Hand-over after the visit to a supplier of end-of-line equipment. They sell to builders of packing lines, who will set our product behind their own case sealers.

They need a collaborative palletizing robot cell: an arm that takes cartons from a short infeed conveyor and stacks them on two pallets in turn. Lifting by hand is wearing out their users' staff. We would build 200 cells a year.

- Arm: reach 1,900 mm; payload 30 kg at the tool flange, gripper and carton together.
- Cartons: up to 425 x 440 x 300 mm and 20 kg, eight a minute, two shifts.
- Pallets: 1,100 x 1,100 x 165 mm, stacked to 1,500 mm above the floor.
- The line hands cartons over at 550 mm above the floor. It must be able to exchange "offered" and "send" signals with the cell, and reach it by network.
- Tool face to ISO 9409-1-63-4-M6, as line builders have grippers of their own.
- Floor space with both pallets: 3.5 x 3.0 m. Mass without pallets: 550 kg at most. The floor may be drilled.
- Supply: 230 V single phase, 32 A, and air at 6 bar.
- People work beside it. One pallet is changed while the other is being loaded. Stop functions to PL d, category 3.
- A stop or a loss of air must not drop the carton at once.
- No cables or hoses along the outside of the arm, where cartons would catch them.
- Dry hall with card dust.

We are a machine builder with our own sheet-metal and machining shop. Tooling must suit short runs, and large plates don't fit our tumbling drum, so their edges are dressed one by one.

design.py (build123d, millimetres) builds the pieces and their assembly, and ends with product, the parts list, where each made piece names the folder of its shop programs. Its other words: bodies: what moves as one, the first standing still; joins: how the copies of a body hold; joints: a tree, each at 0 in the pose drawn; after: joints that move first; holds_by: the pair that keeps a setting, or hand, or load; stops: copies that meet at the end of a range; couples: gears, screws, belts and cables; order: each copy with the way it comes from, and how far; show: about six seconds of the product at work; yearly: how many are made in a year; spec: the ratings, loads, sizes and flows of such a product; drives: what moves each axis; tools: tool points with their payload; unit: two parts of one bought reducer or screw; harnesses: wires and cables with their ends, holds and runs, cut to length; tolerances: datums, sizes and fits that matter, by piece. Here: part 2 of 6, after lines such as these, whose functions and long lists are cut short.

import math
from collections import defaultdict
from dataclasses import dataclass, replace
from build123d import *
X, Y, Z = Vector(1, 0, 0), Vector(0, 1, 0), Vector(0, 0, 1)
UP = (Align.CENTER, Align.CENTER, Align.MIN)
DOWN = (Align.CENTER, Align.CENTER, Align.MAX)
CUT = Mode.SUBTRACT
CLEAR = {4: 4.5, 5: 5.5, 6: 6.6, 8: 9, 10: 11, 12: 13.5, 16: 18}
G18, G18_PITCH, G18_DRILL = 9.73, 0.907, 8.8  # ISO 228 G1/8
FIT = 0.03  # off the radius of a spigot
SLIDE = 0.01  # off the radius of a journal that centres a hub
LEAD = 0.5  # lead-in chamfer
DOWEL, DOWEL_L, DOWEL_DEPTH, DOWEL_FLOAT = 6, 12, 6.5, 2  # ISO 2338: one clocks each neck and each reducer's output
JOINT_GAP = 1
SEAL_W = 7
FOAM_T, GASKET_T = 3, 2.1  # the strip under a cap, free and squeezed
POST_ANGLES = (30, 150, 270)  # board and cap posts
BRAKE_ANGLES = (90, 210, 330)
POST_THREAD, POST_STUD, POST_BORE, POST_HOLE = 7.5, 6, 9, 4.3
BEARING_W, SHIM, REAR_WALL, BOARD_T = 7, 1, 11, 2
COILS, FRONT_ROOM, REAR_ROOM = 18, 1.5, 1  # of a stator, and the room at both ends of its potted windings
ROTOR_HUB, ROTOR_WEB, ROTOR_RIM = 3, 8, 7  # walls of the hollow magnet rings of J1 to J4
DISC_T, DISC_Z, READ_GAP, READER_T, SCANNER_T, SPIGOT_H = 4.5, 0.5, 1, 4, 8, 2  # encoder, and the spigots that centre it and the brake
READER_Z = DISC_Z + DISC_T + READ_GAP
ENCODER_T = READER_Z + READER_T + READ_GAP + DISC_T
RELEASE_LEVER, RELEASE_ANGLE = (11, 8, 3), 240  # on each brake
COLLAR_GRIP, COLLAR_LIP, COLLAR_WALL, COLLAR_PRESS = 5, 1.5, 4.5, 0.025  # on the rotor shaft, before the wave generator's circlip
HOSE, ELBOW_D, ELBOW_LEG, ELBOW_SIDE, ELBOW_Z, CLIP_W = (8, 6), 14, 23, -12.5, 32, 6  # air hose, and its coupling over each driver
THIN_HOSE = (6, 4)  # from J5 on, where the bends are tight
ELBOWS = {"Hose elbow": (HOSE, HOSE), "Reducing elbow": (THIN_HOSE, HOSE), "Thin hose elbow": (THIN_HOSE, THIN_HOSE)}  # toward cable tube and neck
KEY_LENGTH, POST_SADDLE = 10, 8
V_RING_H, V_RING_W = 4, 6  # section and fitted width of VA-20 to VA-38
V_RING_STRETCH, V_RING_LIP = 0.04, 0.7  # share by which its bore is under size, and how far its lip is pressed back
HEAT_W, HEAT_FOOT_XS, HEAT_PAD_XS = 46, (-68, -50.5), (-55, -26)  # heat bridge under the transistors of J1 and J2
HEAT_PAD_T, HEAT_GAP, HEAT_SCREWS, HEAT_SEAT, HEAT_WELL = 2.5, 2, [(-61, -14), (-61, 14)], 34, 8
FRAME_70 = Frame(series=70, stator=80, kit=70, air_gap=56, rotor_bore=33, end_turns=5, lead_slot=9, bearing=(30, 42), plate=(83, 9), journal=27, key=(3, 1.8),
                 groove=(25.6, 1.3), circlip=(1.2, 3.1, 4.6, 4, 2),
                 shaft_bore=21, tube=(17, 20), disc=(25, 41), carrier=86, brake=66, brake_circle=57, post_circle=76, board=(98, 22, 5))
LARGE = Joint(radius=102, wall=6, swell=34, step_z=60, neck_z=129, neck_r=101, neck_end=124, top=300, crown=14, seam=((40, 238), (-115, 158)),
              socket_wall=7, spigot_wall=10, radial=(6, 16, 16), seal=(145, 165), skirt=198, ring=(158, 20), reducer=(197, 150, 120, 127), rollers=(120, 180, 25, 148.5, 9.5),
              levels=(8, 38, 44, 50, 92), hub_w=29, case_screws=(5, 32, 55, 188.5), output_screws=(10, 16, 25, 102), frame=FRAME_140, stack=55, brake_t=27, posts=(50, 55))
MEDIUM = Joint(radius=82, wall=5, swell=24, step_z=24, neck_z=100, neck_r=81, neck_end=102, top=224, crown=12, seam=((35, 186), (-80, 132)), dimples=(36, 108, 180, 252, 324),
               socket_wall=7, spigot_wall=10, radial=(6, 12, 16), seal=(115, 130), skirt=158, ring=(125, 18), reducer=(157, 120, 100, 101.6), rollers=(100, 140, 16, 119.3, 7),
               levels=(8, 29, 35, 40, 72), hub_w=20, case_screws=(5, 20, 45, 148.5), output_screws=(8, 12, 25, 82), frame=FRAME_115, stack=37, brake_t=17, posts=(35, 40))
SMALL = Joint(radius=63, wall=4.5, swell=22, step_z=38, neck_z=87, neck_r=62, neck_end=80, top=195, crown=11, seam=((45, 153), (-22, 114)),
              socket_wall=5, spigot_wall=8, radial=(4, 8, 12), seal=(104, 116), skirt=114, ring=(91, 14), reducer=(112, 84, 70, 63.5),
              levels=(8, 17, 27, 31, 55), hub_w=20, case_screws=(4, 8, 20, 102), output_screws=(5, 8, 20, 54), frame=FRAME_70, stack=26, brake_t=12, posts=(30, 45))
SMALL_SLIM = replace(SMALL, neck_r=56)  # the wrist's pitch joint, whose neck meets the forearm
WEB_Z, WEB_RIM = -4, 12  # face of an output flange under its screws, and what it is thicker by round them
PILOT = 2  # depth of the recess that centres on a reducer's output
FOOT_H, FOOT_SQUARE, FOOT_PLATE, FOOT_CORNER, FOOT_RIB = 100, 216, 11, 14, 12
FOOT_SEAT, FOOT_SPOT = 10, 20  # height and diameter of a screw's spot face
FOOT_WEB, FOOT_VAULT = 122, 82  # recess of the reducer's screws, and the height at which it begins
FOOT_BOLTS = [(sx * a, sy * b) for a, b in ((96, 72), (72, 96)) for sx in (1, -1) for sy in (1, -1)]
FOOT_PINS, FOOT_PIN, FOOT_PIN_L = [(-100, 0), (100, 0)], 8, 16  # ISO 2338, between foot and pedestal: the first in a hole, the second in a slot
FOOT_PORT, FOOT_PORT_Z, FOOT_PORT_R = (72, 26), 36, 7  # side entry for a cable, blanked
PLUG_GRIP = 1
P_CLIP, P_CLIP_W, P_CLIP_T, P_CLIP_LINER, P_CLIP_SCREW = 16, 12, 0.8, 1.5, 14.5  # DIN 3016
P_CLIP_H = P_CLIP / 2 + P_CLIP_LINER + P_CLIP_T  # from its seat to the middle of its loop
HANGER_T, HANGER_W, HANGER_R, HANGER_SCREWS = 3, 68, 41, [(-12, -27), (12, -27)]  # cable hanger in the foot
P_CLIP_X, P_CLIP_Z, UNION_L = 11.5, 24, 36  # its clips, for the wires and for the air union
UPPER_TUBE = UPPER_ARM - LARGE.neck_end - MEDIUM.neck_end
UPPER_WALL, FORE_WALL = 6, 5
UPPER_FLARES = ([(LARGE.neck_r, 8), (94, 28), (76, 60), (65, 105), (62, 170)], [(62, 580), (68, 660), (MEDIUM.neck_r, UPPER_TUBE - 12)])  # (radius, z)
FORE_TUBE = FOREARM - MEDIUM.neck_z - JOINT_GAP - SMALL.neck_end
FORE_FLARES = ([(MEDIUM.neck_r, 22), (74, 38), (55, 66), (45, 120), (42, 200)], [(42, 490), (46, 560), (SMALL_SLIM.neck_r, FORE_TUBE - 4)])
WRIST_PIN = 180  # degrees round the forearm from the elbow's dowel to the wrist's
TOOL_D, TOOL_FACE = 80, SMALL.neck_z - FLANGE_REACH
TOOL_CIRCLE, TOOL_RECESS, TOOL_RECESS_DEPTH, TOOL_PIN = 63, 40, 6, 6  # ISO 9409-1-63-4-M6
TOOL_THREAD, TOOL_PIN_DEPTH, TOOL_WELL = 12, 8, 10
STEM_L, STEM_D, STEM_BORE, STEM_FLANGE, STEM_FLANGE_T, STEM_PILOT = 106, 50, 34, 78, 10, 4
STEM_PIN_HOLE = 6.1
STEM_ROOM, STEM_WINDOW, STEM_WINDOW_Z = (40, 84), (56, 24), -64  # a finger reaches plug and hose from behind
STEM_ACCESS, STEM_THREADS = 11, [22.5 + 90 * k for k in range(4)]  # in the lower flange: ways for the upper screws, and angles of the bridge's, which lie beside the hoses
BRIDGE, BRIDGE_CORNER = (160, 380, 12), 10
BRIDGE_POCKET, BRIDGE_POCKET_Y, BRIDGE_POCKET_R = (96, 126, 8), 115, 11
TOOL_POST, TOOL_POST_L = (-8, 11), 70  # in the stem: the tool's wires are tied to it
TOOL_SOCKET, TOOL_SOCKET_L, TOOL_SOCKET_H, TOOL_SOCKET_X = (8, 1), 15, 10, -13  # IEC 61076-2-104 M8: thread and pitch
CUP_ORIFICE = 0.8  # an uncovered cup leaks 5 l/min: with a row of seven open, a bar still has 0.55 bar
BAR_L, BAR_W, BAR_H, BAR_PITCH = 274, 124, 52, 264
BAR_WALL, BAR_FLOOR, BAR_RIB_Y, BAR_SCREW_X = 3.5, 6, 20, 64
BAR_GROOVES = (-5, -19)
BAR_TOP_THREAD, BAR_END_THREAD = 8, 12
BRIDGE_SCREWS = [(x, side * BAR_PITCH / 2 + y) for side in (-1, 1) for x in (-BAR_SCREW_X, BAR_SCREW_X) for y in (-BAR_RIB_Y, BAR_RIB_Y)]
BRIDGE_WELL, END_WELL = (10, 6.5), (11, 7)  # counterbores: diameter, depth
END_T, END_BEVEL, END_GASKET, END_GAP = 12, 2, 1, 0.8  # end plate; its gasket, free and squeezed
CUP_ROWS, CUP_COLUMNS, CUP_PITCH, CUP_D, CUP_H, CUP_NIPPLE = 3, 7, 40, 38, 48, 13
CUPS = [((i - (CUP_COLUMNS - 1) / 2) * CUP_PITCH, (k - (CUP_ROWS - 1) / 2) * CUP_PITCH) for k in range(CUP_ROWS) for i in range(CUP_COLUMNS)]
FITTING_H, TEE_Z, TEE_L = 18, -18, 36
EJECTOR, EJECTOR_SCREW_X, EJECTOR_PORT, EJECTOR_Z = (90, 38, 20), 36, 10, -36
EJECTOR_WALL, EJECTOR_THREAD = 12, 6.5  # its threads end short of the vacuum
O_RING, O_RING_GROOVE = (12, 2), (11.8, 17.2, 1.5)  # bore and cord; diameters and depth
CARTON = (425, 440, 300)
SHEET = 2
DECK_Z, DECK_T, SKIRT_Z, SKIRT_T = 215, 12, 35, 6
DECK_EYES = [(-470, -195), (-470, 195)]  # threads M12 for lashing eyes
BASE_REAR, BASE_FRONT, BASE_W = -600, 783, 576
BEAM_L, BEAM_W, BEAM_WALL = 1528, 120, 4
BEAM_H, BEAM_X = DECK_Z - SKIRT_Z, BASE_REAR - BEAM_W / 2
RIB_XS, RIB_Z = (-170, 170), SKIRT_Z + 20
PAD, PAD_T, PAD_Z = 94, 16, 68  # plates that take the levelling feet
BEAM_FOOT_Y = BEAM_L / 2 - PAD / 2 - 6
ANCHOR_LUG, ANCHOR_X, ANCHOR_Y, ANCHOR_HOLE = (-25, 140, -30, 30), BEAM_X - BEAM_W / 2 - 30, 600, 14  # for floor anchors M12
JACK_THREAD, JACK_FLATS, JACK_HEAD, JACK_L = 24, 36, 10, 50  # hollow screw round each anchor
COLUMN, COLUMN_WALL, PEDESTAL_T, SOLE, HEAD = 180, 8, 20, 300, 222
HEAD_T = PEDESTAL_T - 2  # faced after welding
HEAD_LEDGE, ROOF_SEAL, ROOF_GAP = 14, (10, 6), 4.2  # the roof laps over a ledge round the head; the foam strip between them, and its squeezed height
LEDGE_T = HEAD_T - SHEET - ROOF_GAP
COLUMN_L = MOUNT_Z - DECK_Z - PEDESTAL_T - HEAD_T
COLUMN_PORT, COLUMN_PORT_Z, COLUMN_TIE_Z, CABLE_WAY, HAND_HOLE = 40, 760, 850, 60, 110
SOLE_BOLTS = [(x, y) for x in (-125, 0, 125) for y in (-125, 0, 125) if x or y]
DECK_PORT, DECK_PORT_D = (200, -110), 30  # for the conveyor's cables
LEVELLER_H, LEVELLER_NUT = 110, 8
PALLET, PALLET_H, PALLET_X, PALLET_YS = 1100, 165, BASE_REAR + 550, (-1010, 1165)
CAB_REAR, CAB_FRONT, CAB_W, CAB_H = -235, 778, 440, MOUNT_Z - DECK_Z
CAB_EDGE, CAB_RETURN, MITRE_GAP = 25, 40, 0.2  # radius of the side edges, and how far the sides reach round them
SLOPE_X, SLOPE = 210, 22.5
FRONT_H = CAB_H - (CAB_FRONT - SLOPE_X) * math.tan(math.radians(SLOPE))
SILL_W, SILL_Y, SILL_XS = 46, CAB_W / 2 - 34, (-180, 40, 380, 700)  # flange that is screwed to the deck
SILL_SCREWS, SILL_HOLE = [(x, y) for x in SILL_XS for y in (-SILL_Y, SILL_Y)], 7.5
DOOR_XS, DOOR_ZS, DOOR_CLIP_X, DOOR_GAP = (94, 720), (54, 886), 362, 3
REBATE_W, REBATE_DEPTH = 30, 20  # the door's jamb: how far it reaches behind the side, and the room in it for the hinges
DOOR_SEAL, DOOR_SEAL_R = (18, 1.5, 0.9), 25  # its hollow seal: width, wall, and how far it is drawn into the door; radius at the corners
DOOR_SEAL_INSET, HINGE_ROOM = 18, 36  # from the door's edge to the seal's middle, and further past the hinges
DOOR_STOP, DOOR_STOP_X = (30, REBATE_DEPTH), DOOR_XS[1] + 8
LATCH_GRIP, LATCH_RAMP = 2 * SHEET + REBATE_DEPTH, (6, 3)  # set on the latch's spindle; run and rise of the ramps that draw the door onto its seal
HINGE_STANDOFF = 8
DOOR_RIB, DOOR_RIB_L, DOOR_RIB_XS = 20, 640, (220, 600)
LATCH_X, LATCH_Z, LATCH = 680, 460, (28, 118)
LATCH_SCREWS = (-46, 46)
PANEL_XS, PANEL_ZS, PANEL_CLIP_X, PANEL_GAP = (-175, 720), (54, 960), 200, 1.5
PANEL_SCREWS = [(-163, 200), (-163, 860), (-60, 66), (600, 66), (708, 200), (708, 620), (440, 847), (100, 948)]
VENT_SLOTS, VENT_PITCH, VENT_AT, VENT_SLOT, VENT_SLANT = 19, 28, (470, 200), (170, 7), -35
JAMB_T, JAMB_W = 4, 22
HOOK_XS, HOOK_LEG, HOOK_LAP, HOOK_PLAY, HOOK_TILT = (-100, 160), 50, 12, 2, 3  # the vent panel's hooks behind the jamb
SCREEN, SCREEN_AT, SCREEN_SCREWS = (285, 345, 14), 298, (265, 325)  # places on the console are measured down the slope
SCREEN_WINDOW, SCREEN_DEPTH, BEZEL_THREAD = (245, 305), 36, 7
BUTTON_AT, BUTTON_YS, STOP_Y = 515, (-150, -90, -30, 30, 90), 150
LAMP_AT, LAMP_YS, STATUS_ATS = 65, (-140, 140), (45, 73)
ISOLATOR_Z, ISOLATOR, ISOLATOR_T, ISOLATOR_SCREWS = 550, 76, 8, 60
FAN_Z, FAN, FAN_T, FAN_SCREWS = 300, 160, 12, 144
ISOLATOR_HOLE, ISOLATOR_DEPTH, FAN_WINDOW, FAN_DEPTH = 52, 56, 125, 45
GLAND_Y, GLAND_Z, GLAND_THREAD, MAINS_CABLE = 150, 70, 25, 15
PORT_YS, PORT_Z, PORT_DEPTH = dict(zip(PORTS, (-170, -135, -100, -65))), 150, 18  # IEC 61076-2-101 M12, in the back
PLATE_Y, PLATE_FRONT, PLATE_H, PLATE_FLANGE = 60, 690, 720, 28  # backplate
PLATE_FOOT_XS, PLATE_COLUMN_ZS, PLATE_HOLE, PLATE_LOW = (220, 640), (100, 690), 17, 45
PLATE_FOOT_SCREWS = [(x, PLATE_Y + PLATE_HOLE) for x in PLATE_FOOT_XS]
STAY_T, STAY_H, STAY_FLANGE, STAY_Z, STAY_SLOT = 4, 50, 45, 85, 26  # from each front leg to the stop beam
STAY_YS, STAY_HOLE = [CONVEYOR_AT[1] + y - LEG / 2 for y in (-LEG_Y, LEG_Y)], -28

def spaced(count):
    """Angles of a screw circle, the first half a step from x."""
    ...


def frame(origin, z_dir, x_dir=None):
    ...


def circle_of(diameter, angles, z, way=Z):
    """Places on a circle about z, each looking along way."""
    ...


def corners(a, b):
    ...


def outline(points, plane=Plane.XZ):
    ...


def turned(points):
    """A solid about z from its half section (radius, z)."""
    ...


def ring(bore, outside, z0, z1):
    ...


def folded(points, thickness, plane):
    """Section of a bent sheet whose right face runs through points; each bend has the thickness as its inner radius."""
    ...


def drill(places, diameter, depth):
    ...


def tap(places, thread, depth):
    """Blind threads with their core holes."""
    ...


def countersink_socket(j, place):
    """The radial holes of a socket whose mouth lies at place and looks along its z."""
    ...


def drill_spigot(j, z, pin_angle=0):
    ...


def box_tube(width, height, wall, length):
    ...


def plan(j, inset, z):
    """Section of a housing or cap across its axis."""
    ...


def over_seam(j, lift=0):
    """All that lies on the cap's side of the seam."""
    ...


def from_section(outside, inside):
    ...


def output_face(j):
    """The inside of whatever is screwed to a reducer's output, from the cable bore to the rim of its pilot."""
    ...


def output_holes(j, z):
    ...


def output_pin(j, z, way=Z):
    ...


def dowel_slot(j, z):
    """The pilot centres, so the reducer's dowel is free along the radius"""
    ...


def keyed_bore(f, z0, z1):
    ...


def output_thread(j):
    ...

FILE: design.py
def reducer_output(j):
    """The flexspline cup on its hub, which in the small size is the inner ring of the crossed roller bearing, and in the others carries that ring up to a shoulder."""
    output, teeth, bore, out = j.reducer[2] / 2 - (SLIDE if j.rollers else FIT), j.reducer[3] / 2, j.frame.tube[1] / 2, j.out_z
    race, well = out + j.hub_w, j.frame.journal / 2 + COLLAR_WALL + 1
    floor, rear = min(race, j.collar_z - V_RING_W), [(output, race), (teeth, race)]
    if j.rollers:
        shoulder, rim = j.race_zs[1] + SHIM, j.abutments[0] / 2
        rear = [(output, shoulder), (rim, shoulder), (rim, race + 2), (teeth, race + 2)]
    with BuildPart() as cup:
        add(turned([(bore + 2.2, out), (output, out, 0.6), *rear, (teeth, j.back_z - 3), (teeth - 1, j.back_z - 3),
                    (teeth - 1, race + 2), (well, race + 2), (well, floor), (bore, floor), (bore, out + 3, LEAD), (bore + 2.2, out + 3)]))
        drill(output_holes(j, out), j.output_screws[0], output_thread(j))
        drill(output_pin(j, out, -Z), DOWEL, DOWEL_DEPTH)
    return cup.part


def wave_generator(j):
    with BuildPart() as plug:
        add(ring(0, j.reducer[3] - 2.6, *j.cam_zs))
        keyed_bore(j.frame, *j.cam_zs)
    return plug.part


def stator(j):
    f = j.frame
    inner, outer = f.air_gap / 2, f.stator / 2
    low, high = j.stack_z - f.end_turns, j.stack_end + f.end_turns
    with BuildPart() as wound:
        add(turned([(inner, j.stack_z), (inner + 1.5, j.stack_z), (inner + 1.5, low, 1.5), (outer - 3, low, 1.5), (outer - 3, j.stack_z), (outer, j.stack_z),
                    (outer, j.stack_end, LEAD), (outer - 3, j.stack_end), (outer - 3, high, 1.5), (inner + 1.5, high, 1.5), (inner + 1.5, j.stack_end), (inner, j.stack_end)]))
        with Locations((0, 0, low), (0, 0, high)):
            with PolarLocations((inner + outer) / 2, COILS, start_angle=180 / COILS):  # between the coils
                Box(outer - inner, 1.2, 1.5 * f.end_turns, mode=CUT)
    return wound.part


def magnet_ring(j):
    f = j.frame
    hub, rim = f.rotor_bore / 2, f.air_gap / 2 - 0.6
    inner, outer, web = hub + ROTOR_HUB, rim - ROTOR_RIM, j.stack_end - ROTOR_WEB
    relief = [] if f is FRAME_70 else [(inner, j.stack_z), (inner, web), (outer, web), (outer, j.stack_z)]
    return turned([(hub, j.stack_z), *relief, (rim, j.stack_z), (rim, j.stack_end), (hub, j.stack_end, LEAD)])


def bearing_ring(f, outer):
    bore, outside = f.bearing
    seat, race = (outside / 2, (bore + outside) / 4 + 0.02) if outer else (bore / 2, (bore + outside) / 4 - 0.02)
    return turned([(seat, 0, 0.4), (race, 0), (race, 2), (race + 1.5, BEARING_W / 2), (race, BEARING_W - 2), (race, BEARING_W), (seat, BEARING_W, 0.4)])


def bearing_shim(f):
    """Chosen for 0.02 to 0.05 of end play. The wave generator's thrust, up to 1 kN, goes one way through this shim to the carrier, and the other to the bearing plate's lip."""
    return ring(f.bearing[1] - 5, f.bearing[1] - 0.2, 0, SHIM)


def v_ring(f):
    """Stretched on the cable tube, with its lip on the rotor's collar: it keeps the reducer's grease from brake and encoder."""
    tube, height, width, tip = f.tube[1] / 2, V_RING_H, V_RING_W, V_RING_LIP
    bore, rim = tube * (1 - V_RING_STRETCH), tube + height
    return turned([(bore, -width), (rim, -width), (rim, -width / 2), (tube + 1, -width / 2), (rim, tip - 1.5), (rim, tip), (rim - 0.8, tip), (bore, -0.45 * width)])


def make_gap_pad():
    with BuildPart() as pad:
        with Locations((sum(HEAT_PAD_XS) / 2, 0, 0)):
            Box(HEAT_PAD_XS[1] - HEAT_PAD_XS[0], HEAT_W, HEAT_PAD_T, align=UP)
    return pad.part


def brake_body(j):
    """Friction plate, armature and coil. It centres in the carrier, and centres the encoder; with the cap off, its lever frees the axis without power."""
    f, z = j.frame, j.brake_z
    hub, disc, spigot, recess = f.journal / 2 + 4.5, f.brake_circle / 2 - 4, f.bearing[1] / 2 - 2 - SLIDE, f.disc[1] / 2 + 3
    with BuildPart() as body:
        add(turned([(hub - 2, z - SPIGOT_H), (spigot, z - SPIGOT_H, 0.3), (spigot, z), (f.brake / 2, z), (f.brake / 2, j.encoder_z), (recess, j.encoder_z, 0.3), (recess, j.encoder_z - SPIGOT_H - 0.5),
                    (hub, j.encoder_z - SPIGOT_H - 0.5), (hub, z + 5.2), (disc, z + 5.2), (disc, z + 1.8), (hub, z + 1.8), (hub, z), (hub - 2, z)]))
        with Locations(Rot(0, 0, RELEASE_ANGLE) * Pos(f.brake / 2 + RELEASE_LEVER[0] / 2 - 0.5, 0, z + 8)):
            Box(*RELEASE_LEVER)
        drill(circle_of(f.brake_circle, BRAKE_ANGLES, j.encoder_z), CLEAR[4], j.brake_t)
    return body.part


def brake_disc(j):
    f, z = j.frame, j.brake_z
    with BuildPart() as disc:
        add(ring(0, f.journal + 8, z + 1, z + 11))
        add(ring(0, f.brake_circle - 9, z + 2, z + 5))
        keyed_bore(f, z + 1, z + 11)
    return disc.part


def encoder_race(f, gap):
    """The encoder's own ball bearing, which carries the cable tube's rear end."""
    race = f.tube[1] / 2 + 2 + gap
    return [(race, READER_Z), (race, READER_Z + 1), (race + 0.8, READER_Z + READER_T / 2), (race, READER_Z + READER_T - 1), (race, READER_Z + READER_T)]


def encoder_scanner(f):
    """Reads the rotor's disc below it and the output's disc above it; a key reaches the lower set screw through its rim."""
    room, top = f.disc[1] / 2 + 1, READER_Z + READER_T
    with BuildPart() as scanner:
        add(turned([(room, -SPIGOT_H), (room + 2 - SLIDE, -SPIGOT_H, 0.3), (room + 2 - SLIDE, 0), (f.brake / 2, 0), (f.brake / 2, SCANNER_T), (room + 2, SCANNER_T), (room + 2, top),
                    *encoder_race(f, 0.02)[::-1], (room, READER_Z)]))
        drill(circle_of(f.brake_circle, BRAKE_ANGLES, SCANNER_T), CLEAR[4], SCANNER_T)
        drill([disc_screw(f.brake, DISC_Z)], 3.5, f.brake / 2 - room + 1)
    return scanner.part


def disc_screw(diameter, z):
    """Looks out along the set screw of a disc that lies on z."""
    return frame((diameter / 2, 0, z + DISC_T / 2), X)


def rotor_disc(f):
    with BuildPart() as disc:
        add(ring(*f.disc, DISC_Z, DISC_Z + DISC_T))
        drill([disc_screw(f.disc[1], DISC_Z)], 3, f.disc[1] / 2)
    return disc.part


def output_disc(f):
    race, low = encoder_race(f, -0.02), ENCODER_T - DISC_T
    with BuildPart() as disc:
        add(turned([(f.tube[1] / 2, READER_Z, 0.3), *race[:-1], (race[0][0], low), (f.disc[1] / 2, low), (f.disc[1] / 2, ENCODER_T), (f.tube[1] / 2, ENCODER_T)]))
        drill([disc_screw(f.disc[1], low)], 3, f.disc[1] / 2)
    return disc.part


def lip_seal(j):
    lip, seat = j.land / 2, j.seal_r
    return turned([(lip + 1, 0), (seat, 0), (seat, SEAL_W), (seat - 2, SEAL_W), (seat - 2, 2), (lip + 2.5, 2), (lip + 1.5, 6), (lip, 5.5), (lip, 4.5)])


def cap_gasket(j):
    with BuildPart() as strip:
        extrude(plan(j, 0.5, 0), j.top)
        extrude(plan(j, 4, 0), j.top, mode=CUT)
        add(over_seam(j), mode=Mode.INTERSECT)
        add(over_seam(j, FOAM_T), mode=CUT)
    return strip.part


def post(length):
    """Hexagon standoff M4, male and female."""
    with BuildPart() as standoff:
        with BuildSketch():
            RegularPolygon(3.5, 6, major_radius=False)
        extrude(amount=length)
        Cylinder(2, POST_STUD, align=DOWN)
        drill([(0, 0, length)], 4, POST_BORE)
    return standoff.part


def make_post_saddle():
    """Clips on a standoff, and takes a cable tie."""
    with BuildPart() as saddle:
        with BuildSketch():
            with Locations((0, 1)):
                RectangleRounded(11, 2 * POST_SADDLE - 2, 2)
            RegularPolygon(3.5, 6, major_radius=False, mode=CUT)
            with Locations((0, POST_SADDLE - 2.5)):
                Rectangle(5, 2, mode=CUT)
        extrude(amount=4, both=True)
    return saddle.part


def hose_elbow(name):
    """Its mouths look along -x and -z; the first swivels, so the hose in the cable tube isn't twisted."""
    mouths = [frame(way * ELBOW_LEG, way) for way in (-X, -Z)]
    with BuildPart() as elbow:
        with Locations(*mouths):
            Cylinder(ELBOW_D / 2, ELBOW_LEG - 7, align=DOWN)
            Cylinder(5, ELBOW_LEG, align=DOWN)
        Box(11, 11, 11)
        drill(mouths[:1], ELBOWS[name][0][1], ELBOW_LEG)
        drill(mouths[1:], ELBOWS[name][1][1] + 0.5, ELBOW_LEG + 3.5)
    return elbow.part


def make_elbow_clip():
    """One eye clips on a standoff, which runs along z, the other on the elbow."""
    with BuildPart() as clip:
        Cylinder(5.5, 8)
        with Locations(frame((0, ELBOW_SIDE, 0), X)):
            Cylinder(ELBOW_D / 2 + 1.5, CLIP_W)
            Cylinder(ELBOW_D / 2, 2 * CLIP_W, mode=CUT)
        with BuildSketch():
            RegularPolygon(3.5, 6, major_radius=False, rotation=-POST_ANGLES[0])
        extrude(amount=ELBOW_D, both=True, mode=CUT)
    return clip.part


# ================================================================ foot, links and tool flange
def foot_casting(stock=0):
    """Bell with four ribs on a square plate."""
    shoulder = FOOT_H - JOINT_GAP + stock
    with BuildPart() as bell:
        with BuildSketch(Plane.XY.offset(-stock)):
            grow = 2 * stock * math.tan(math.radians(2))
            RectangleRounded(FOOT_SQUARE + grow, FOOT_SQUARE + grow, FOOT_CORNER)
        extrude(amount=FOOT_PLATE + stock, taper=2)
        add(turned([(0, 1), (101, 1), (99, FOOT_H - JOINT_GAP), *([(98.8, shoulder)] if stock else []), (0, shoulder)]))
        for angle in spaced(4):
            sections = []
            for z, tip, width in ((FOOT_PLATE - 1, 120, FOOT_RIB + 4), (FOOT_H - 2, 103, FOOT_RIB)):
                with BuildSketch(Plane.XY.offset(z).rotated((0, 0, angle)), mode=Mode.PRIVATE) as rib:
                    with Locations((tip - 20, 0)):
                        RectangleRounded(40, width, 4)
                sections.append(rib.sketch)
            loft(sections)
    return bell.part


def foot_room():
    """The cored inside of the foot"""
    return turned([(0, 0), (91, 0), (88.6, FOOT_VAULT - 10), (FOOT_WEB / 2 + 14, FOOT_VAULT), (FOOT_WEB / 2 - 2.5, FOOT_VAULT), (FOOT_WEB / 2 - 3, FOOT_H + WEB_Z - 2.5), (0, FOOT_H + WEB_Z - 2.5)])


def make_arm_foot():
    j = LARGE
    with BuildPart() as foot:
        add(foot_casting())
        add(foot_room(), mode=CUT)
        with Locations((0, 0, FOOT_H)):
            add(turned([(0, -JOINT_GAP), (j.land / 2, -JOINT_GAP), (j.land / 2, j.out_z + PILOT, 1), *output_face(j)[:0:-1], (0, j.out_z)]))
        drill([frame((0, 0, 0), -Z)], FOOT_WEB, FOOT_H + WEB_Z)
        drill([frame((0, 0, 0), -Z)], j.frame.tube[0] + 2, FOOT_H + j.out_z)
        drill(output_holes(j, FOOT_H + WEB_Z), CLEAR[j.output_screws[0]], j.out_z - WEB_Z)
        dowel_slot(j, FOOT_H + j.out_z)
        drill([frame((x, y, FOOT_H + WEB_Z), -Z) for x, y in HANGER_SCREWS], 5, j.out_z - WEB_Z)
        with BuildSketch():
            with Locations(FOOT_PINS[0]):
                Circle(FOOT_PIN / 2)
            with Locations(FOOT_PINS[1]):
                SlotCenterToCenter(DOWEL_FLOAT, FOOT_PIN)
        extrude(amount=FOOT_PIN_L / 2, mode=CUT)
        drill([(x, y, FOOT_PLATE) for x, y in FOOT_BOLTS], CLEAR[10], FOOT_PLATE)
        drill([(x, y, FOOT_H) for x, y in FOOT_BOLTS], FOOT_SPOT, FOOT_H - FOOT_SEAT)
        with BuildSketch(Plane.XZ.offset(70)):
            with Locations((0, FOOT_PORT_Z)):
                RectangleRounded(*FOOT_PORT, FOOT_PORT_R)
        extrude(amount=35, mode=CUT)
    return foot.part


def make_port_plug():
    with BuildPart() as plug:
        with BuildSketch():
            RectangleRounded(FOOT_PORT[0] + PLUG_GRIP, FOOT_PORT[1] + PLUG_GRIP, FOOT_PORT_R + PLUG_GRIP / 2)
        extrude(amount=9)
    return plug.part


def clip_place(side):
    """In the foot: the seat of the clip for the wires (-1) or for the air union (1), with x toward its screw."""
    return frame((side * P_CLIP_X, -P_CLIP_H, P_CLIP_Z), Y, X * side)


HANGER_THREADS = [clip_place(side) * Pos(P_CLIP_SCREW, 0) for side in (-1, 1)]


def make_cable_hanger():
    """Hangs in the foot, between the reducer's screws, and takes the twist of J1's wires"""
    top = FOOT_H + WEB_Z
    with BuildPart() as hanger:
        extrude(folded([(-P_CLIP_H, P_CLIP_Z - 10), (-P_CLIP_H, top), (HANGER_SCREWS[0][1] - 8, top)], HANGER_T, Plane.YZ), HANGER_W / 2, both=True)
        Cylinder(HANGER_R, top, align=UP, mode=Mode.INTERSECT)
        drill([(x, y, top) for x, y in HANGER_SCREWS], CLEAR[5], HANGER_T)
        drill(HANGER_THREADS, 5, HANGER_T)
    return hanger.part


def make_p_clip_band():
    with BuildPart() as band:
        with BuildSketch(Plane.XZ):
            Rectangle(P_CLIP_SCREW + P_CLIP_W / 2, 2 * P_CLIP_T, align=Align.MIN)
            with Locations((0, P_CLIP_H)):
                Circle(P_CLIP_H)
                Circle(P_CLIP_H - P_CLIP_T, mode=CUT)
        extrude(amount=P_CLIP_W / 2, both=True)
        pierce([(P_CLIP_SCREW, 0)], 5.3, 2 * P_CLIP_T)
    return band.part


def make_p_clip_liner():
    with BuildPart() as liner:
        with Locations(frame((0, 0, P_CLIP_H), Y)):
            add(ring(P_CLIP - 0.4, P_CLIP + 2 * P_CLIP_LINER, -P_CLIP_W / 2 - 1, P_CLIP_W / 2 + 1))
    return liner.part


def make_hose_union():
    """Straight push-in union; the arm's hose ends in it"""
    end, rim = UNION_L / 2, P_CLIP / 2
    return turned([(HOSE[1] / 2, -end), (rim - 2, -end), (rim - 2, 2 - end), (rim, 2 - end, 1), (rim, end - 2, 1), (rim - 2, end - 2), (rim - 2, end), (HOSE[1] / 2, end)])


def link_tube(flares, wall, start, end):
    """A tube that flares at both ends. start runs from the bore round its first end to the skin, end from the skin round the other."""
    first, second = flares
    lining = ([(r - wall * thick, z) for (r, z), thick in zip(first[2:], (1.25, 1.05, 1))], [(r - wall, z) for r, z in second[:2]])
    along = [(0, 1), (0, 1)]
    with BuildPart() as tube:
        with BuildSketch(Plane.XZ):
            with BuildLine():
                Polyline(*start, first[0])
                Spline(*first, tangents=along)
                Line(first[-1], second[0])
                Spline(*second, tangents=along)
                Polyline(second[-1], *end)
                Spline(*lining[1], end[-1], tangents=along)
                Line(lining[0][-1], lining[1][0])
                Spline(start[0], *lining[0], tangents=along)
            make_face()
        revolve(axis=Axis.Z)
    return tube.part


def spigot(j, z, way):
    """The end of a link that enters the neck of j: from the skin at the shoulder z round to the bore."""
    fit, bore, tip = j.socket_r - FIT, j.socket_r - j.spigot_wall, z + way * (j.band_w - 0.5)
    return [(j.neck_r, z), (fit, z), (fit, tip - way * LEAD), (fit - LEAD, tip), (bore, tip), (bore, z - way * 16)]


def socket(j):
    """The end of a link that takes the output flange of j: from the bore round to the skin."""
    return [(j.socket_r - 8, j.band_w + 8), (j.socket_r - 8, j.band_w), (j.socket_r, j.band_w), (j.socket_r, LEAD), (j.socket_r + LEAD, 0), (j.band_r, 0), (j.band_r, j.band_w), (j.neck_r, j.band_w)]


def make_upper_arm():
    with BuildPart() as arm:
        add(link_tube(UPPER_FLARES, UPPER_WALL, spigot(LARGE, 0, -1)[::-1], spigot(MEDIUM, UPPER_TUBE, 1)))
        for j, z in ((LARGE, -LARGE.band_w / 2), (MEDIUM, UPPER_TUBE + MEDIUM.band_w / 2)):
            drill_spigot(j, z)
    return arm.part


def make_forearm():
    j = SMALL_SLIM
    with BuildPart() as arm:
        add(link_tube(FORE_FLARES, FORE_WALL, socket(MEDIUM), spigot(j, FORE_TUBE, 1)))
        countersink_socket(MEDIUM, frame((0, 0, 0), -Z, X))
        drill_spigot(j, FORE_TUBE + j.band_w / 2, WRIST_PIN)
    return arm.part


def tool_flange_section():
    j, floor = SMALL, TOOL_FACE + TOOL_RECESS_DEPTH
    outside = [(TOOL_D / 2, TOOL_FACE, 1), (TOOL_D / 2, 0), (j.land / 2, 0, LEAD), (j.land / 2, j.out_z + PILOT, 1)]
    return outside, [(TOOL_RECESS / 2, TOOL_FACE, LEAD), (TOOL_RECESS / 2, floor), (j.frame.tube[0] / 2 + 1, floor, 5), *output_face(j)]


def make_tool_flange():
    j = SMALL
    with BuildPart() as flange:
        add(from_section(*tool_flange_section()))
        drill(output_holes(j, TOOL_FACE), TOOL_WELL, WEB_Z - TOOL_FACE)
        drill(output_holes(j, WEB_Z), CLEAR[j.output_screws[0]], j.out_z - WEB_Z)
        dowel_slot(j, j.out_z)
        tap(circle_of(TOOL_CIRCLE, spaced(4), TOOL_FACE, -Z), 6, TOOL_THREAD)
        drill(circle_of(TOOL_CIRCLE, [0], TOOL_FACE, -Z), TOOL_PIN, TOOL_PIN_DEPTH)
    return flange.part


# ================================================================ gripper; each piece hangs down from z = 0
def stem_section():
    rim, tube, pilot = STEM_FLANGE / 2, STEM_D / 2, TOOL_RECESS / 2 - FIT
    outside = [(rim, -STEM_L, LEAD), (rim, STEM_FLANGE_T - STEM_L), (tube, STEM_FLANGE_T - STEM_L), (tube, -STEM_FLANGE_T), (rim, -STEM_FLANGE_T),
               (rim, 0, LEAD), (pilot, 0), (pilot, STEM_PILOT, LEAD)]
    room, roof = STEM_ROOM[0] / 2, STEM_ROOM[1] - STEM_L
    return outside, [(room, -STEM_L), (room, roof), (STEM_BORE / 2, roof), (STEM_BORE / 2, STEM_PILOT, LEAD)]

def make_gripper_stem():
    with BuildPart() as stem:
        add(from_section(*stem_section()))
        drill(circle_of(TOOL_CIRCLE, spaced(4), 0), CLEAR[6], STEM_FLANGE_T)
        drill(circle_of(TOOL_CIRCLE, [0], 0), STEM_PIN_HOLE, STEM_FLANGE_T)
        drill(circle_of(TOOL_CIRCLE, spaced(4), -STEM_L, -Z), STEM_ACCESS, STEM_FLANGE_T)
        drill(circle_of(TOOL_CIRCLE, STEM_THREADS, -STEM_L, -Z), 6, STEM_FLANGE_T)
        with BuildSketch(Plane.XZ):
            with Locations((0, STEM_WINDOW_Z)):
                SlotOverall(*STEM_WINDOW, rotation=90)
        extrude(amount=-STEM_D, mode=CUT)
    return stem.part


def make_gripper_bridge():
    thick = BRIDGE[2]
    with BuildPart() as bridge:
        Box(*BRIDGE, align=DOWN)
        fillet(bridge.edges().filter_by(Axis.Z), BRIDGE_CORNER)
        with BuildSketch():
            with Locations((0, BRIDGE_POCKET_Y), (0, -BRIDGE_POCKET_Y)):
                RectangleRounded(*BRIDGE_POCKET[:2], BRIDGE_POCKET_R)
        extrude(amount=-BRIDGE_POCKET[2], mode=CUT)
        drill(circle_of(TOOL_CIRCLE, STEM_THREADS, 0), CLEAR[6], thick)
        drill(BRIDGE_SCREWS, CLEAR[5], thick)
        drill(BRIDGE_SCREWS, *BRIDGE_WELL)
        drill([(0, 0)], G18, thick)
        drill([(TOOL_SOCKET_X, 0)], TOOL_SOCKET[0], thick)
        drill([TOOL_POST], 4, thick)
    return bridge.part


def bar_section():
    """Outline and vacuum chamber of the extrusion as (y, z); two ribs take the screws of bridge and end plates, a thick corner those of the ejector."""
    side, inner, mid = BAR_W / 2, BAR_W / 2 - BAR_WALL, -BAR_H / 2
    flank = [(side, 0)] + [p for z in BAR_GROOVES for p in ((side, z), (side - 1.2, z - 1), (side - 1.2, z - 5), (side, z - 6))] + [(side, -BAR_H)]
    half_rib = [(5, -BAR_WALL), (5, -13), (1.5, -16), (1.5, mid + 7), (5.5, mid + 4), (5.5, mid - 3), (3, mid - 5.5)]
    rib = [(BAR_RIB_Y - w, z) for w, z in half_rib] + [(BAR_RIB_Y + w, z) for w, z in half_rib[::-1]]
    roof, floor, boss = rib + [(inner, -BAR_WALL)], BAR_FLOOR - BAR_H, side - EJECTOR_WALL
    other = lambda half: [(-y, z) for y, z in half[::-1]]
    return flank + other(flank), roof + [(inner, EJECTOR_Z + 7), (boss, EJECTOR_Z + 7), (boss, floor), (-inner, floor)] + other(roof)


def make_suction_bar():
    skin, chamber = bar_section()
    with BuildPart() as bar:
        extrude(outline(skin, Plane.YZ), BAR_L / 2, both=True)
        extrude(outline(chamber, Plane.YZ), BAR_L / 2, both=True, mode=CUT)
        drill([frame((x, y, -BAR_H), -Z) for x, y in CUPS], G18, BAR_FLOOR)
        tap(corners(2 * BAR_SCREW_X, 2 * BAR_RIB_Y), 5, BAR_TOP_THREAD)
        tap([frame((x, y, -BAR_H / 2), X * x) for x, y in corners(BAR_L, 2 * BAR_RIB_Y)], 6, BAR_END_THREAD)
        drill([frame((0, BAR_W / 2, EJECTOR_Z), Y)], EJECTOR_PORT, EJECTOR_WALL)
        tap([frame((x, BAR_W / 2, EJECTOR_Z), Y) for x in (-EJECTOR_SCREW_X, EJECTOR_SCREW_X)], 4, EJECTOR_THREAD)
    return bar.part


def make_bar_end_plate():
    holes = [(y, 0, END_T) for y in (-BAR_RIB_Y, BAR_RIB_Y)]
    with BuildPart() as plate:
        Box(BAR_W, BAR_H, END_T, align=UP)
        chamfer(plate.edges().group_by(Axis.Z)[-1], END_BEVEL)
        drill(holes, CLEAR[6], END_T)
        drill(holes, *END_WELL)
    return plate.part


def make_bar_gasket():
    with BuildPart() as gasket:
        Box(BAR_W, BAR_H, END_GASKET, align=UP)
        drill([(y, 0, END_GASKET) for y in (-BAR_RIB_Y, BAR_RIB_Y)], CLEAR[6], END_GASKET)
    return gasket.part


def make_cup_nipple():
    with BuildPart() as nipple:
        with BuildSketch():
            RegularPolygon(7, 6, major_radius=False)
        extrude(amount=-CUP_NIPPLE)
        Cylinder(G18 / 2, BAR_FLOOR, align=UP)
        Cylinder(5, CUP_NIPPLE + 7, align=DOWN)
        Hole(CUP_ORIFICE / 2)
        drill([(0, 0, BAR_FLOOR - 1.5)], 4, BAR_FLOOR + CUP_NIPPLE + 7)
    return nipple.part


def make_suction_cup():
    fold, lip = CUP_D / 2 - 1, CUP_D / 2
    skin = [(10, 0), (10, -9), (fold, -16), (11, -23), (fold, -30), (11, -38), (lip, -CUP_H)]
    return turned(skin + [(r - 2.4, z) for r, z in skin[:0:-1]] + [(5, -7), (5, 0)])


def make_ejector():
    """Its back lies on the bar, over the vacuum port; air comes in at the front and leaves by the silencer below"""
    length, height, thick = EJECTOR
    with BuildPart() as block:
        with Locations((0, 5, 0)):
            Box(length, height, thick, align=UP)
        drill([(x, 0, thick) for x in (-EJECTOR_SCREW_X, EJECTOR_SCREW_X)], CLEAR[4], thick)
        drill([frame((0, 0, 0), -Z)], EJECTOR_PORT, 13)
        add(ring(*O_RING_GROOVE[:2], 0, O_RING_GROOVE[2]), mode=CUT)
        drill([(0, TEE_Z - EJECTOR_Z, thick)], 4, 11)
        drill([frame((0, 5 - height / 2, 10), -Y)], 6, height - 2)
    return block.part


def make_o_ring():
    with BuildPart() as cord:
        Torus(sum(O_RING) / 2, O_RING[1] / 2)
    return cord.part


def make_air_fitting():
    with BuildPart() as fitting:
        Cylinder(ELBOW_D / 2, FITTING_H, align=UP)
        Cylinder(G18 / 2, 5.5, align=DOWN)
        Hole(THIN_HOSE[1] / 2)
    return fitting.part


def make_tool_socket():
    thread = TOOL_SOCKET[0] / 2
    return turned([(0, -TOOL_SOCKET_L), (thread, -TOOL_SOCKET_L), (thread, 0), (5, 0), (5, TOOL_SOCKET_H), (0, TOOL_SOCKET_H)])


def make_air_tee():
    with BuildPart() as tee:
        Cylinder(7, 7 - TEE_Z, align=DOWN)
        Cylinder(G18 / 2, 5.5, align=UP)
        with Locations(frame((0, 0, TEE_Z), Y)):
            Cylinder(6, TEE_L)
            Cylinder(2, TEE_L, mode=CUT)
        drill([(0, 0, 5.5)], HOSE[1], 8 - TEE_Z)
    return tee.part


def make_carton():
    with BuildPart() as carton:
        Box(*CARTON, align=DOWN)
    return carton.part


# ================================================================ base and pedestal; plates lie on z = 0
def plate(points, thickness):
    with BuildPart() as flat:
        extrude(outline(points, Plane.XY), thickness, dir=Z)
    return flat.part


def oblong(x0, x1, y0, y1):
    return [(x0, y0), (x1, y0), (x1, y1), (x0, y1)]


def pierce(points, diameter, thickness):
    drill([(x, y, thickness) for x, y in points], diameter, thickness)


def make_deck():
    with BuildPart() as deck:
        add(plate(oblong(BASE_REAR, BASE_FRONT, -BASE_W / 2, BASE_W / 2), DECK_T))
        pierce(SOLE_BOLTS + DECK_EYES, 12, DECK_T)
        pierce(SILL_SCREWS + PLATE_FOOT_SCREWS, 6, DECK_T)
        pierce([(0, 0)], CABLE_WAY, DECK_T)
        pierce([DECK_PORT], DECK_PORT_D, DECK_T)
    return deck.part


def make_base_skirt():
    """Notched for a spanner on the middle foot"""
    with BuildPart() as skirt:
        add(plate(oblong(BASE_REAR, BASE_FRONT, SKIRT_Z, DECK_Z - DECK_T), SKIRT_T))
        add(plate(oblong(RIB_XS[1] - PAD, RIB_XS[1], SKIRT_Z, PAD_Z), SKIRT_T), mode=CUT)
    return skirt.part


def make_base_front():
    """Notched at both lower corners for the foot plates."""
    side, top, notch = BASE_W / 2 - SKIRT_T, DECK_Z - DECK_T, PAD_Z + PAD_T
    half = [(side - PAD, SKIRT_Z), (side - PAD, notch), (side, notch), (side, top)]
    return plate(half + [(-y, z) for y, z in half[::-1]], SKIRT_T)


def make_base_rib():
    """Carries the pedestal's moment to the skirts"""
    return plate(oblong(SKIRT_T - BASE_W / 2, BASE_W / 2 - SKIRT_T, RIB_Z, DECK_Z - DECK_T), SKIRT_T)


def stay_threads():
    return [frame((-BEAM_W / 2, y + STAY_HOLE, STAY_Z - DECK_Z + BEAM_H / 2), -X) for y in STAY_YS]


def make_stop_beam():
    with BuildPart() as beam:
        with Locations(frame((0, -BEAM_L / 2, 0), Y, X)):
            add(box_tube(BEAM_W, BEAM_H, BEAM_WALL, BEAM_L))
        drill([frame((0, y, -BEAM_H / 2), -Z) for y in (-BEAM_FOOT_Y, BEAM_FOOT_Y)], CLEAR[16], BEAM_WALL)
        drill(stay_threads(), 6, BEAM_WALL)
    return beam.part


def make_beam_end():
    with BuildPart() as end:
        with BuildSketch():
            RectangleRounded(BEAM_W, BEAM_H, 1.5 * BEAM_WALL)
        extrude(amount=SKIRT_T)
    return end.part


def make_foot_plate():
    with BuildPart() as pad:
        Box(PAD, PAD, PAD_T, align=UP)
        pierce([(0, 0)], 16, PAD_T)
    return pad.part


def make_anchor_lug():
    """The cell stands by its weight; in an emergency stop at full reach these hold it down. Their anchors belong to the site"""
    with BuildPart() as lug:
        add(plate(oblong(*ANCHOR_LUG), DECK_T))
        pierce([(0, 0)], JACK_THREAD, DECK_T)
    return lug.part


def make_anchor_jack():
    """Run down to the floor after levelling: the anchor's pull goes through it, and doesn't bend the lug"""
    with BuildPart() as jack:
        add(nut(ANCHOR_HOLE, JACK_FLATS, JACK_HEAD))
        add(ring(ANCHOR_HOLE, JACK_THREAD, JACK_HEAD, JACK_L))
    return jack.part


def make_levelling_foot():
    return turned([(0, 0), (50, 0), (50, 13, 2), (16, 19), (8, 19), (8, LEVELLER_H, 1), (0, LEVELLER_H)])


def make_pedestal_sole():
    with BuildPart() as sole:
        Box(SOLE, SOLE, PEDESTAL_T, align=UP)
        pierce(SOLE_BOLTS, CLEAR[12], PEDESTAL_T)
        pierce([(0, 0)], CABLE_WAY, PEDESTAL_T)
    return sole.part


def make_pedestal_column():
    with BuildPart() as column:
        add(box_tube(COLUMN, COLUMN, COLUMN_WALL, COLUMN_L))
        drill([frame((COLUMN / 2, 0, COLUMN_PORT_Z), X)], COLUMN_PORT, COLUMN_WALL)
        drill([frame((0, COLUMN / 2, COLUMN_TIE_Z), Y)], HAND_HOLE, COLUMN_WALL)  # behind the vent panel, for the arm's plugs and the cable ties
        drill([frame((COLUMN / 2, PLATE_Y - PLATE_HOLE, z - PEDESTAL_T), X) for z in PLATE_COLUMN_ZS], 6, COLUMN_WALL)
    return column.part


def make_pedestal_head():
    """Faced, tapped and reamed on the welded pedestal."""
    with BuildPart() as head:
        Box(HEAD, HEAD, HEAD_T, align=UP)
        Box(HEAD + 2 * HEAD_LEDGE, HEAD + 2 * HEAD_LEDGE, LEDGE_T, align=UP)
        pierce(FOOT_BOLTS, 10, HEAD_T)
        pierce([(0, 0)], HAND_HOLE, HEAD_T)
        drill([(x, y, HEAD_T) for x, y in FOOT_PINS], FOOT_PIN, FOOT_PIN_L / 2 + 1)
    return head.part


def make_roof_seal():
    (width, height), inner = ROOF_SEAL, HEAD + 4
    with BuildPart() as strip:
        Box(inner + 2 * width, inner + 2 * width, height, align=UP)
        Box(inner, inner, height, align=UP, mode=CUT)
    return strip.part


def grommet(hole, wall):
    r = hole / 2
    return turned([(r - 3, -wall - 2), (r + 3, -wall - 2), (r + 3, -wall), (r, -wall), (r, 0), (r + 3, 0), (r + 3, 2), (r - 3, 2)])


def make_pallet():
    """Three runners, with fork ways from all four sides."""
    with BuildPart() as pallet:
        Box(PALLET, PALLET, PALLET_H, align=UP)
        with GridLocations(0, 480, 1, 2):
            Box(PALLET, 280, 120, align=UP, mode=CUT)
        with Locations((0, 0, 32)):
            with GridLocations(550, 0, 2, 1):
                Box(230, PALLET, 88, align=UP, mode=CUT)
    return pallet.part


# ================================================================ cabinet; z = 0 on the deck
CONSOLE = Pos(SLOPE_X, 0, CAB_H) * Rot(0, SLOPE, 0)  # x runs down the slope, z out of it


def on_front(z):
    return frame((CAB_FRONT, 0, z), X, Y)


def clipped(xs, zs, clip_x, grow=0):
    """A rectangle whose upper front corner is cut along the console's slope."""
    x0, x1, z0, z1 = xs[0] - grow, xs[1] + grow, zs[0] - grow, zs[1] + grow
    clip_x += grow * math.tan(math.radians(SLOPE / 2))
    return [(x0, z0), (x1, z0), (x1, z1 - (x1 - clip_x) * math.tan(math.radians(SLOPE))), (clip_x, z1), (x0, z1)]


def rounded_edge(length, turns):
    """The edge of a side, bent round to the hood: along x, outward y, inward z. Its ends are mitred for the angles by which the outline turns there."""
    inner, centre = CAB_EDGE - SHEET, Vector(0, 0, CAB_EDGE)
    ends = [inner * math.tan(math.radians(turn / 2)) for turn in turns]
    gaps = [MITRE_GAP * bool(turn) for turn in turns]
    start, span = gaps[0] - ends[0], length + sum(ends) - sum(gaps)
    with BuildPart() as edge:
        with BuildSketch(Plane.YZ.offset(start)):
            with Locations((0, CAB_EDGE)):
                Circle(CAB_EDGE)
                Circle(inner, mode=CUT)
            Rectangle(CAB_EDGE, CAB_EDGE, align=Align.MIN, mode=Mode.INTERSECT)
            with Locations((inner, CAB_EDGE)):
                Rectangle(SHEET, CAB_RETURN - CAB_EDGE, align=Align.MIN)
        extrude(amount=span)
        for x, way, reach in ((0, -1, ends[0]), (length, 1, ends[1])):
            if reach:
                sections = []
                for angle in range(-12, 90, 12):
                    ray = Vector(0, math.sin(math.radians(angle)), -math.cos(math.radians(angle)))
                    cut = centre + X * (x + way * (reach * ray.Y - MITRE_GAP))
                    sections.append(Face(Wire.make_polygon([cut + ray * (inner - 2), cut + ray * (CAB_EDGE + 2), cut + ray * (CAB_EDGE + 2) + X * way * 30, cut + ray * (inner - 2) + X * way * 30])))
                loft(sections, mode=CUT)
    return edge.part


SIDE_FLAT = clipped((CAB_REAR - CAB_EDGE, CAB_FRONT), (-CAB_EDGE, CAB_H), SLOPE_X, -CAB_EDGE)


def side_edge(k):
    """The front, sloping or top edge of a side; the sloping one has a flat leg in the side's plane."""
    turns = (0, 90 - SLOPE, SLOPE, 0)
    a, b = (Vector(x, 0, z) for x, z in SIDE_FLAT[k + 1:k + 3])
    with BuildPart() as edge:
        with Locations(frame(b, -Y, a - b)):
            add(rounded_edge((b - a).length, (turns[k + 1], turns[k])))
            if k == 1:
                with Locations((MITRE_GAP, 0, 0)):
                    Box((b - a).length - 2 * MITRE_GAP, CAB_RETURN - CAB_EDGE, SHEET, align=(Align.MIN, Align.MAX, Align.MIN))
    return edge.part


def make_far_console_edge():
    return side_edge(1)


def make_near_console_edge():
    with BuildPart() as edge:
        add(side_edge(1))
        mirror(about=Plane.XZ, mode=Mode.REPLACE)
    return edge.part


def cabinet_side(opening):
    """The side toward +y, with its outer face on y = 0."""
    sill = (SILL_XS[0] - 25, SILL_XS[-1] + 25)
    with BuildPart() as side:
        extrude(outline(SIDE_FLAT), SHEET, dir=-Y)
        add([side_edge(0), side_edge(2)])
        a, b = (Vector(x, 0, z) for x, z in SIDE_FLAT[2:4])
        with Locations(frame(b, -Y, a - b)):  # for the console's edge
            Box((b - a).length, CAB_RETURN - CAB_EDGE, SHEET, align=(Align.MIN, Align.MAX, Align.MIN), mode=CUT)
        extrude(outline(oblong(sill[0] - 3, sill[1] + 3, 0, 6)), SHEET, dir=-Y, mode=CUT)  # bend relief
        extrude(folded([(-SILL_W, 0), (0, 0), (0, 6)], SHEET, Plane.YZ.offset(sill[0])), sill[1] - sill[0], dir=X)
        pierce([(x, SILL_Y - CAB_W / 2) for x in SILL_XS], SILL_HOLE, SHEET)
        extrude(outline(opening), SHEET, dir=-Y, mode=CUT)
    return side.part


def make_vent_side():
    return cabinet_side(clipped(PANEL_XS, PANEL_ZS, PANEL_CLIP_X, PANEL_GAP))


def make_door_side():
    with BuildPart() as side:
        add(cabinet_side(clipped(DOOR_XS, DOOR_ZS, DOOR_CLIP_X, DOOR_GAP)))
        mirror(about=Plane.XZ, mode=Mode.REPLACE)
    return side.part


def make_cabinet_hood():
    """Front wall, console and roof in one strip; its bends are tight, to meet the mitres of the sides"""
    with BuildPart() as hood:
        extrude(folded([(CAB_FRONT, 0), (CAB_FRONT, FRONT_H), (SLOPE_X, CAB_H), (CAB_REAR, CAB_H)], SHEET, Plane.XZ), CAB_W / 2 - CAB_RETURN, both=True)
        screen = CONSOLE * Pos(SCREEN_AT, 0)
        for place, window in ((Pos(0, 0, CAB_H), (HEAD + 3, HEAD + 3)), (screen, SCREEN_WINDOW), (on_front(FAN_Z), (FAN_WINDOW, FAN_WINDOW))):
            with Locations(place):
                Box(*window, SHEET, align=DOWN, mode=CUT)
        drill([on_front(ISOLATOR_Z)], ISOLATOR_HOLE, SHEET)
        drill(SCREEN_HOLES + ISOLATOR_HOLES + FAN_HOLES, CLEAR[4], SHEET)
        drill([CONSOLE * Pos(BUTTON_AT, y) for y in BUTTON_YS] + [CONSOLE * Pos(s, 0) for s in STATUS_ATS], 16.2, SHEET)
        drill([CONSOLE * Pos(BUTTON_AT, STOP_Y)] + [CONSOLE * Pos(LAMP_AT, y) for y in LAMP_YS], 22.3, SHEET)  # IEC 60947-5-1
    return hood.part


SCREEN_HOLES, ISOLATOR_HOLES, FAN_HOLES = ([place * Pos(*p) for p in corners(*sizes)] for place, sizes in (
    (CONSOLE * Pos(SCREEN_AT, 0), SCREEN_SCREWS), (on_front(ISOLATOR_Z), (ISOLATOR_SCREWS,) * 2), (on_front(FAN_Z), (FAN_SCREWS,) * 2)))


def make_cabinet_back():
    half = CAB_W / 2 - SHEET
    with BuildPart() as back:
        with BuildSketch() as sketch:
            Rectangle(2 * half, CAB_H - SHEET, align=(Align.CENTER, Align.MIN))
            fillet(sketch.vertices().group_by(Axis.Y)[-1], CAB_EDGE - SHEET)
        extrude(amount=SHEET)
        pierce([(GLAND_Y, GLAND_Z)], GLAND_THREAD + 0.3, SHEET)
        pierce([(y, PORT_Z) for y in PORT_YS.values()], 16.2, SHEET)
    return back.part


def make_door():
    with BuildPart() as door:
        add(plate(clipped(DOOR_XS, DOOR_ZS, DOOR_CLIP_X), SHEET))
        pierce([(LATCH_X, LATCH_Z)], 20.5, SHEET)
        pierce([(LATCH_X, LATCH_Z + dz) for dz in LATCH_SCREWS], CLEAR[4], SHEET)
    return door.part


def make_door_rib():
    return box_tube(DOOR_RIB, DOOR_RIB, 2, DOOR_RIB_L)


def make_door_stop():
    """Post in the jamb, behind the latch edge: the door shuts on it"""
    return box_tube(*DOOR_STOP, 2, DOOR_RIB_L)


def door_seal_line(grow=0):
    return clipped((DOOR_XS[0] + HINGE_ROOM, DOOR_XS[1]), DOOR_ZS, DOOR_CLIP_X, grow - DOOR_SEAL_INSET)


def make_door_jamb():
    """A pan with a window, welded behind the door's opening and shut at its corners: it carries the seal, and the latch's tongue goes behind it"""
    bend, height, margin = 2 * SHEET, REBATE_DEPTH + SHEET, DOOR_SEAL[0] / 2 + 1
    floor = clipped(DOOR_XS, DOOR_ZS, DOOR_CLIP_X, REBATE_W - bend)
    laps = [SHEET * math.tan(math.radians(turn / 2)) - MITRE_GAP for turn in (90, 90, 90 - SLOPE, SLOPE, 90)]
    with BuildPart() as jamb:
        add(plate(floor, SHEET))
        for k in range(len(floor)):
            a, b = Vector(floor[k - 1]), Vector(floor[k])
            across, length = Plane(origin=a, x_dir=Z.cross(b - a), z_dir=b - a), (b - a).length
            extrude(folded([(-bend, height), (-bend, 0), (SHEET, 0)], SHEET, across.offset(SHEET)), length - 2 * SHEET, dir=across.z_dir)
            extrude(outline(oblong(-bend, -SHEET, bend + 1, height), across.offset(-laps[k - 1])), length + laps[k - 1] + laps[k], dir=across.z_dir)
        with BuildSketch() as window:
            add(outline(door_seal_line(-margin), Plane.XY))
            fillet(window.vertices(), DOOR_SEAL_R - margin)
        extrude(amount=SHEET, dir=Z, mode=CUT)
    return jamb.part


def make_door_seal():
    """Drawn before the shut door squeezes it, so it reaches a little into the door; its ends butt at the bottom"""
    (width, wall, squeeze), line = DOOR_SEAL, door_seal_line()
    x, z = (line[0][0] + line[1][0]) / 2, line[0][1]
    with BuildPart() as seal:
        with BuildLine() as path:
            FilletPolyline((x, z), *line[1:], line[0], (x - 0.1, z), radius=DOOR_SEAL_R)
        with BuildSketch(Plane(origin=(x, z, 0), x_dir=Y, z_dir=X)) as section:
            Rectangle(width, REBATE_DEPTH + squeeze, align=(Align.CENTER, Align.MIN))
            fillet(section.vertices().group_by(Axis.Y)[-1], width / 3)
            offset(amount=-wall, mode=CUT)
        sweep(path=path.wire())
    return seal.part


def make_hinge_pin():
    """The door's half of a concealed pin hinge; z is the pivot, and y points into the cabinet"""
    with BuildPart() as leaf:
        with Locations((12, 0, 0)):
            Box(36, 12, 30, align=DOWN)
        Cylinder(3, 22, align=UP)
        Cylinder(5, HINGE_STANDOFF, align=UP)
    return leaf.part


def make_hinge_socket():
    with BuildPart() as leaf:
        with Locations((0, 0, HINGE_STANDOFF)):
            Box(30, 12, 20, align=UP)
        Hole(3.05)
    return leaf.part


def make_latch():
    with BuildPart() as body:
        with BuildSketch():
            SlotOverall(LATCH[1], LATCH[0], rotation=90)
        extrude(amount=7)
        with BuildSketch(Plane.XY.offset(7)):  # round the folding handle
            SlotOverall(70, 19, rotation=90)
            SlotOverall(67, 16, rotation=90, mode=CUT)
        extrude(amount=-2, mode=CUT)
        Cylinder(10, LATCH_GRIP, align=DOWN)
        drill([frame((0, 0, -LATCH_GRIP), -Z)], 10, 9)
        drill([frame((0, dz, 0), -Z) for dz in LATCH_SCREWS], 4, 6)
    return body.part


def make_latch_tongue():
    with BuildPart() as tongue:
        with BuildSketch(Plane.XY.offset(-LATCH_GRIP)):
            with Locations((17, 0)):
                SlotCenterToCenter(34, 18)
        extrude(amount=-4)
        run, rise = LATCH_RAMP
        for side in (-1, 1):
            ramp = [(side * (9 - run), -LATCH_GRIP), (side * 9, -LATCH_GRIP - rise), (side * 9, -LATCH_GRIP)]
            extrude(outline(ramp, Plane.YZ.offset(10)), 40, dir=X, mode=CUT)
        with Locations((0, 0, -LATCH_GRIP)):
            Cylinder(4.97, 8.8, align=UP)
    return tongue.part


def make_vent_panel():
    with BuildPart() as panel:
        add(plate(clipped(PANEL_XS, PANEL_ZS, PANEL_CLIP_X), SHEET))
        with BuildSketch():
            with Locations(*[(VENT_AT[0], VENT_AT[1] + k * VENT_PITCH) for k in range(VENT_SLOTS)]):
                SlotOverall(*VENT_SLOT, rotation=VENT_SLANT)
        extrude(amount=SHEET, mode=CUT)
        pierce(PANEL_SCREWS, CLEAR[5], SHEET)
    return panel.part


def make_panel_hook():
    """Stands on edge inside the panel and reaches up behind the jamb, so the unscrewed panel stays; x is inward, y up from the jamb's edge"""
    gap, low = JAMB_T + HOOK_PLAY, -HOOK_PLAY - HOOK_LEG
    return plate([(0, low), (gap + 8, low), (gap + 8, HOOK_LAP), (gap, HOOK_LAP, 3), (gap, -HOOK_PLAY), (0, -HOOK_PLAY)], JAMB_T)
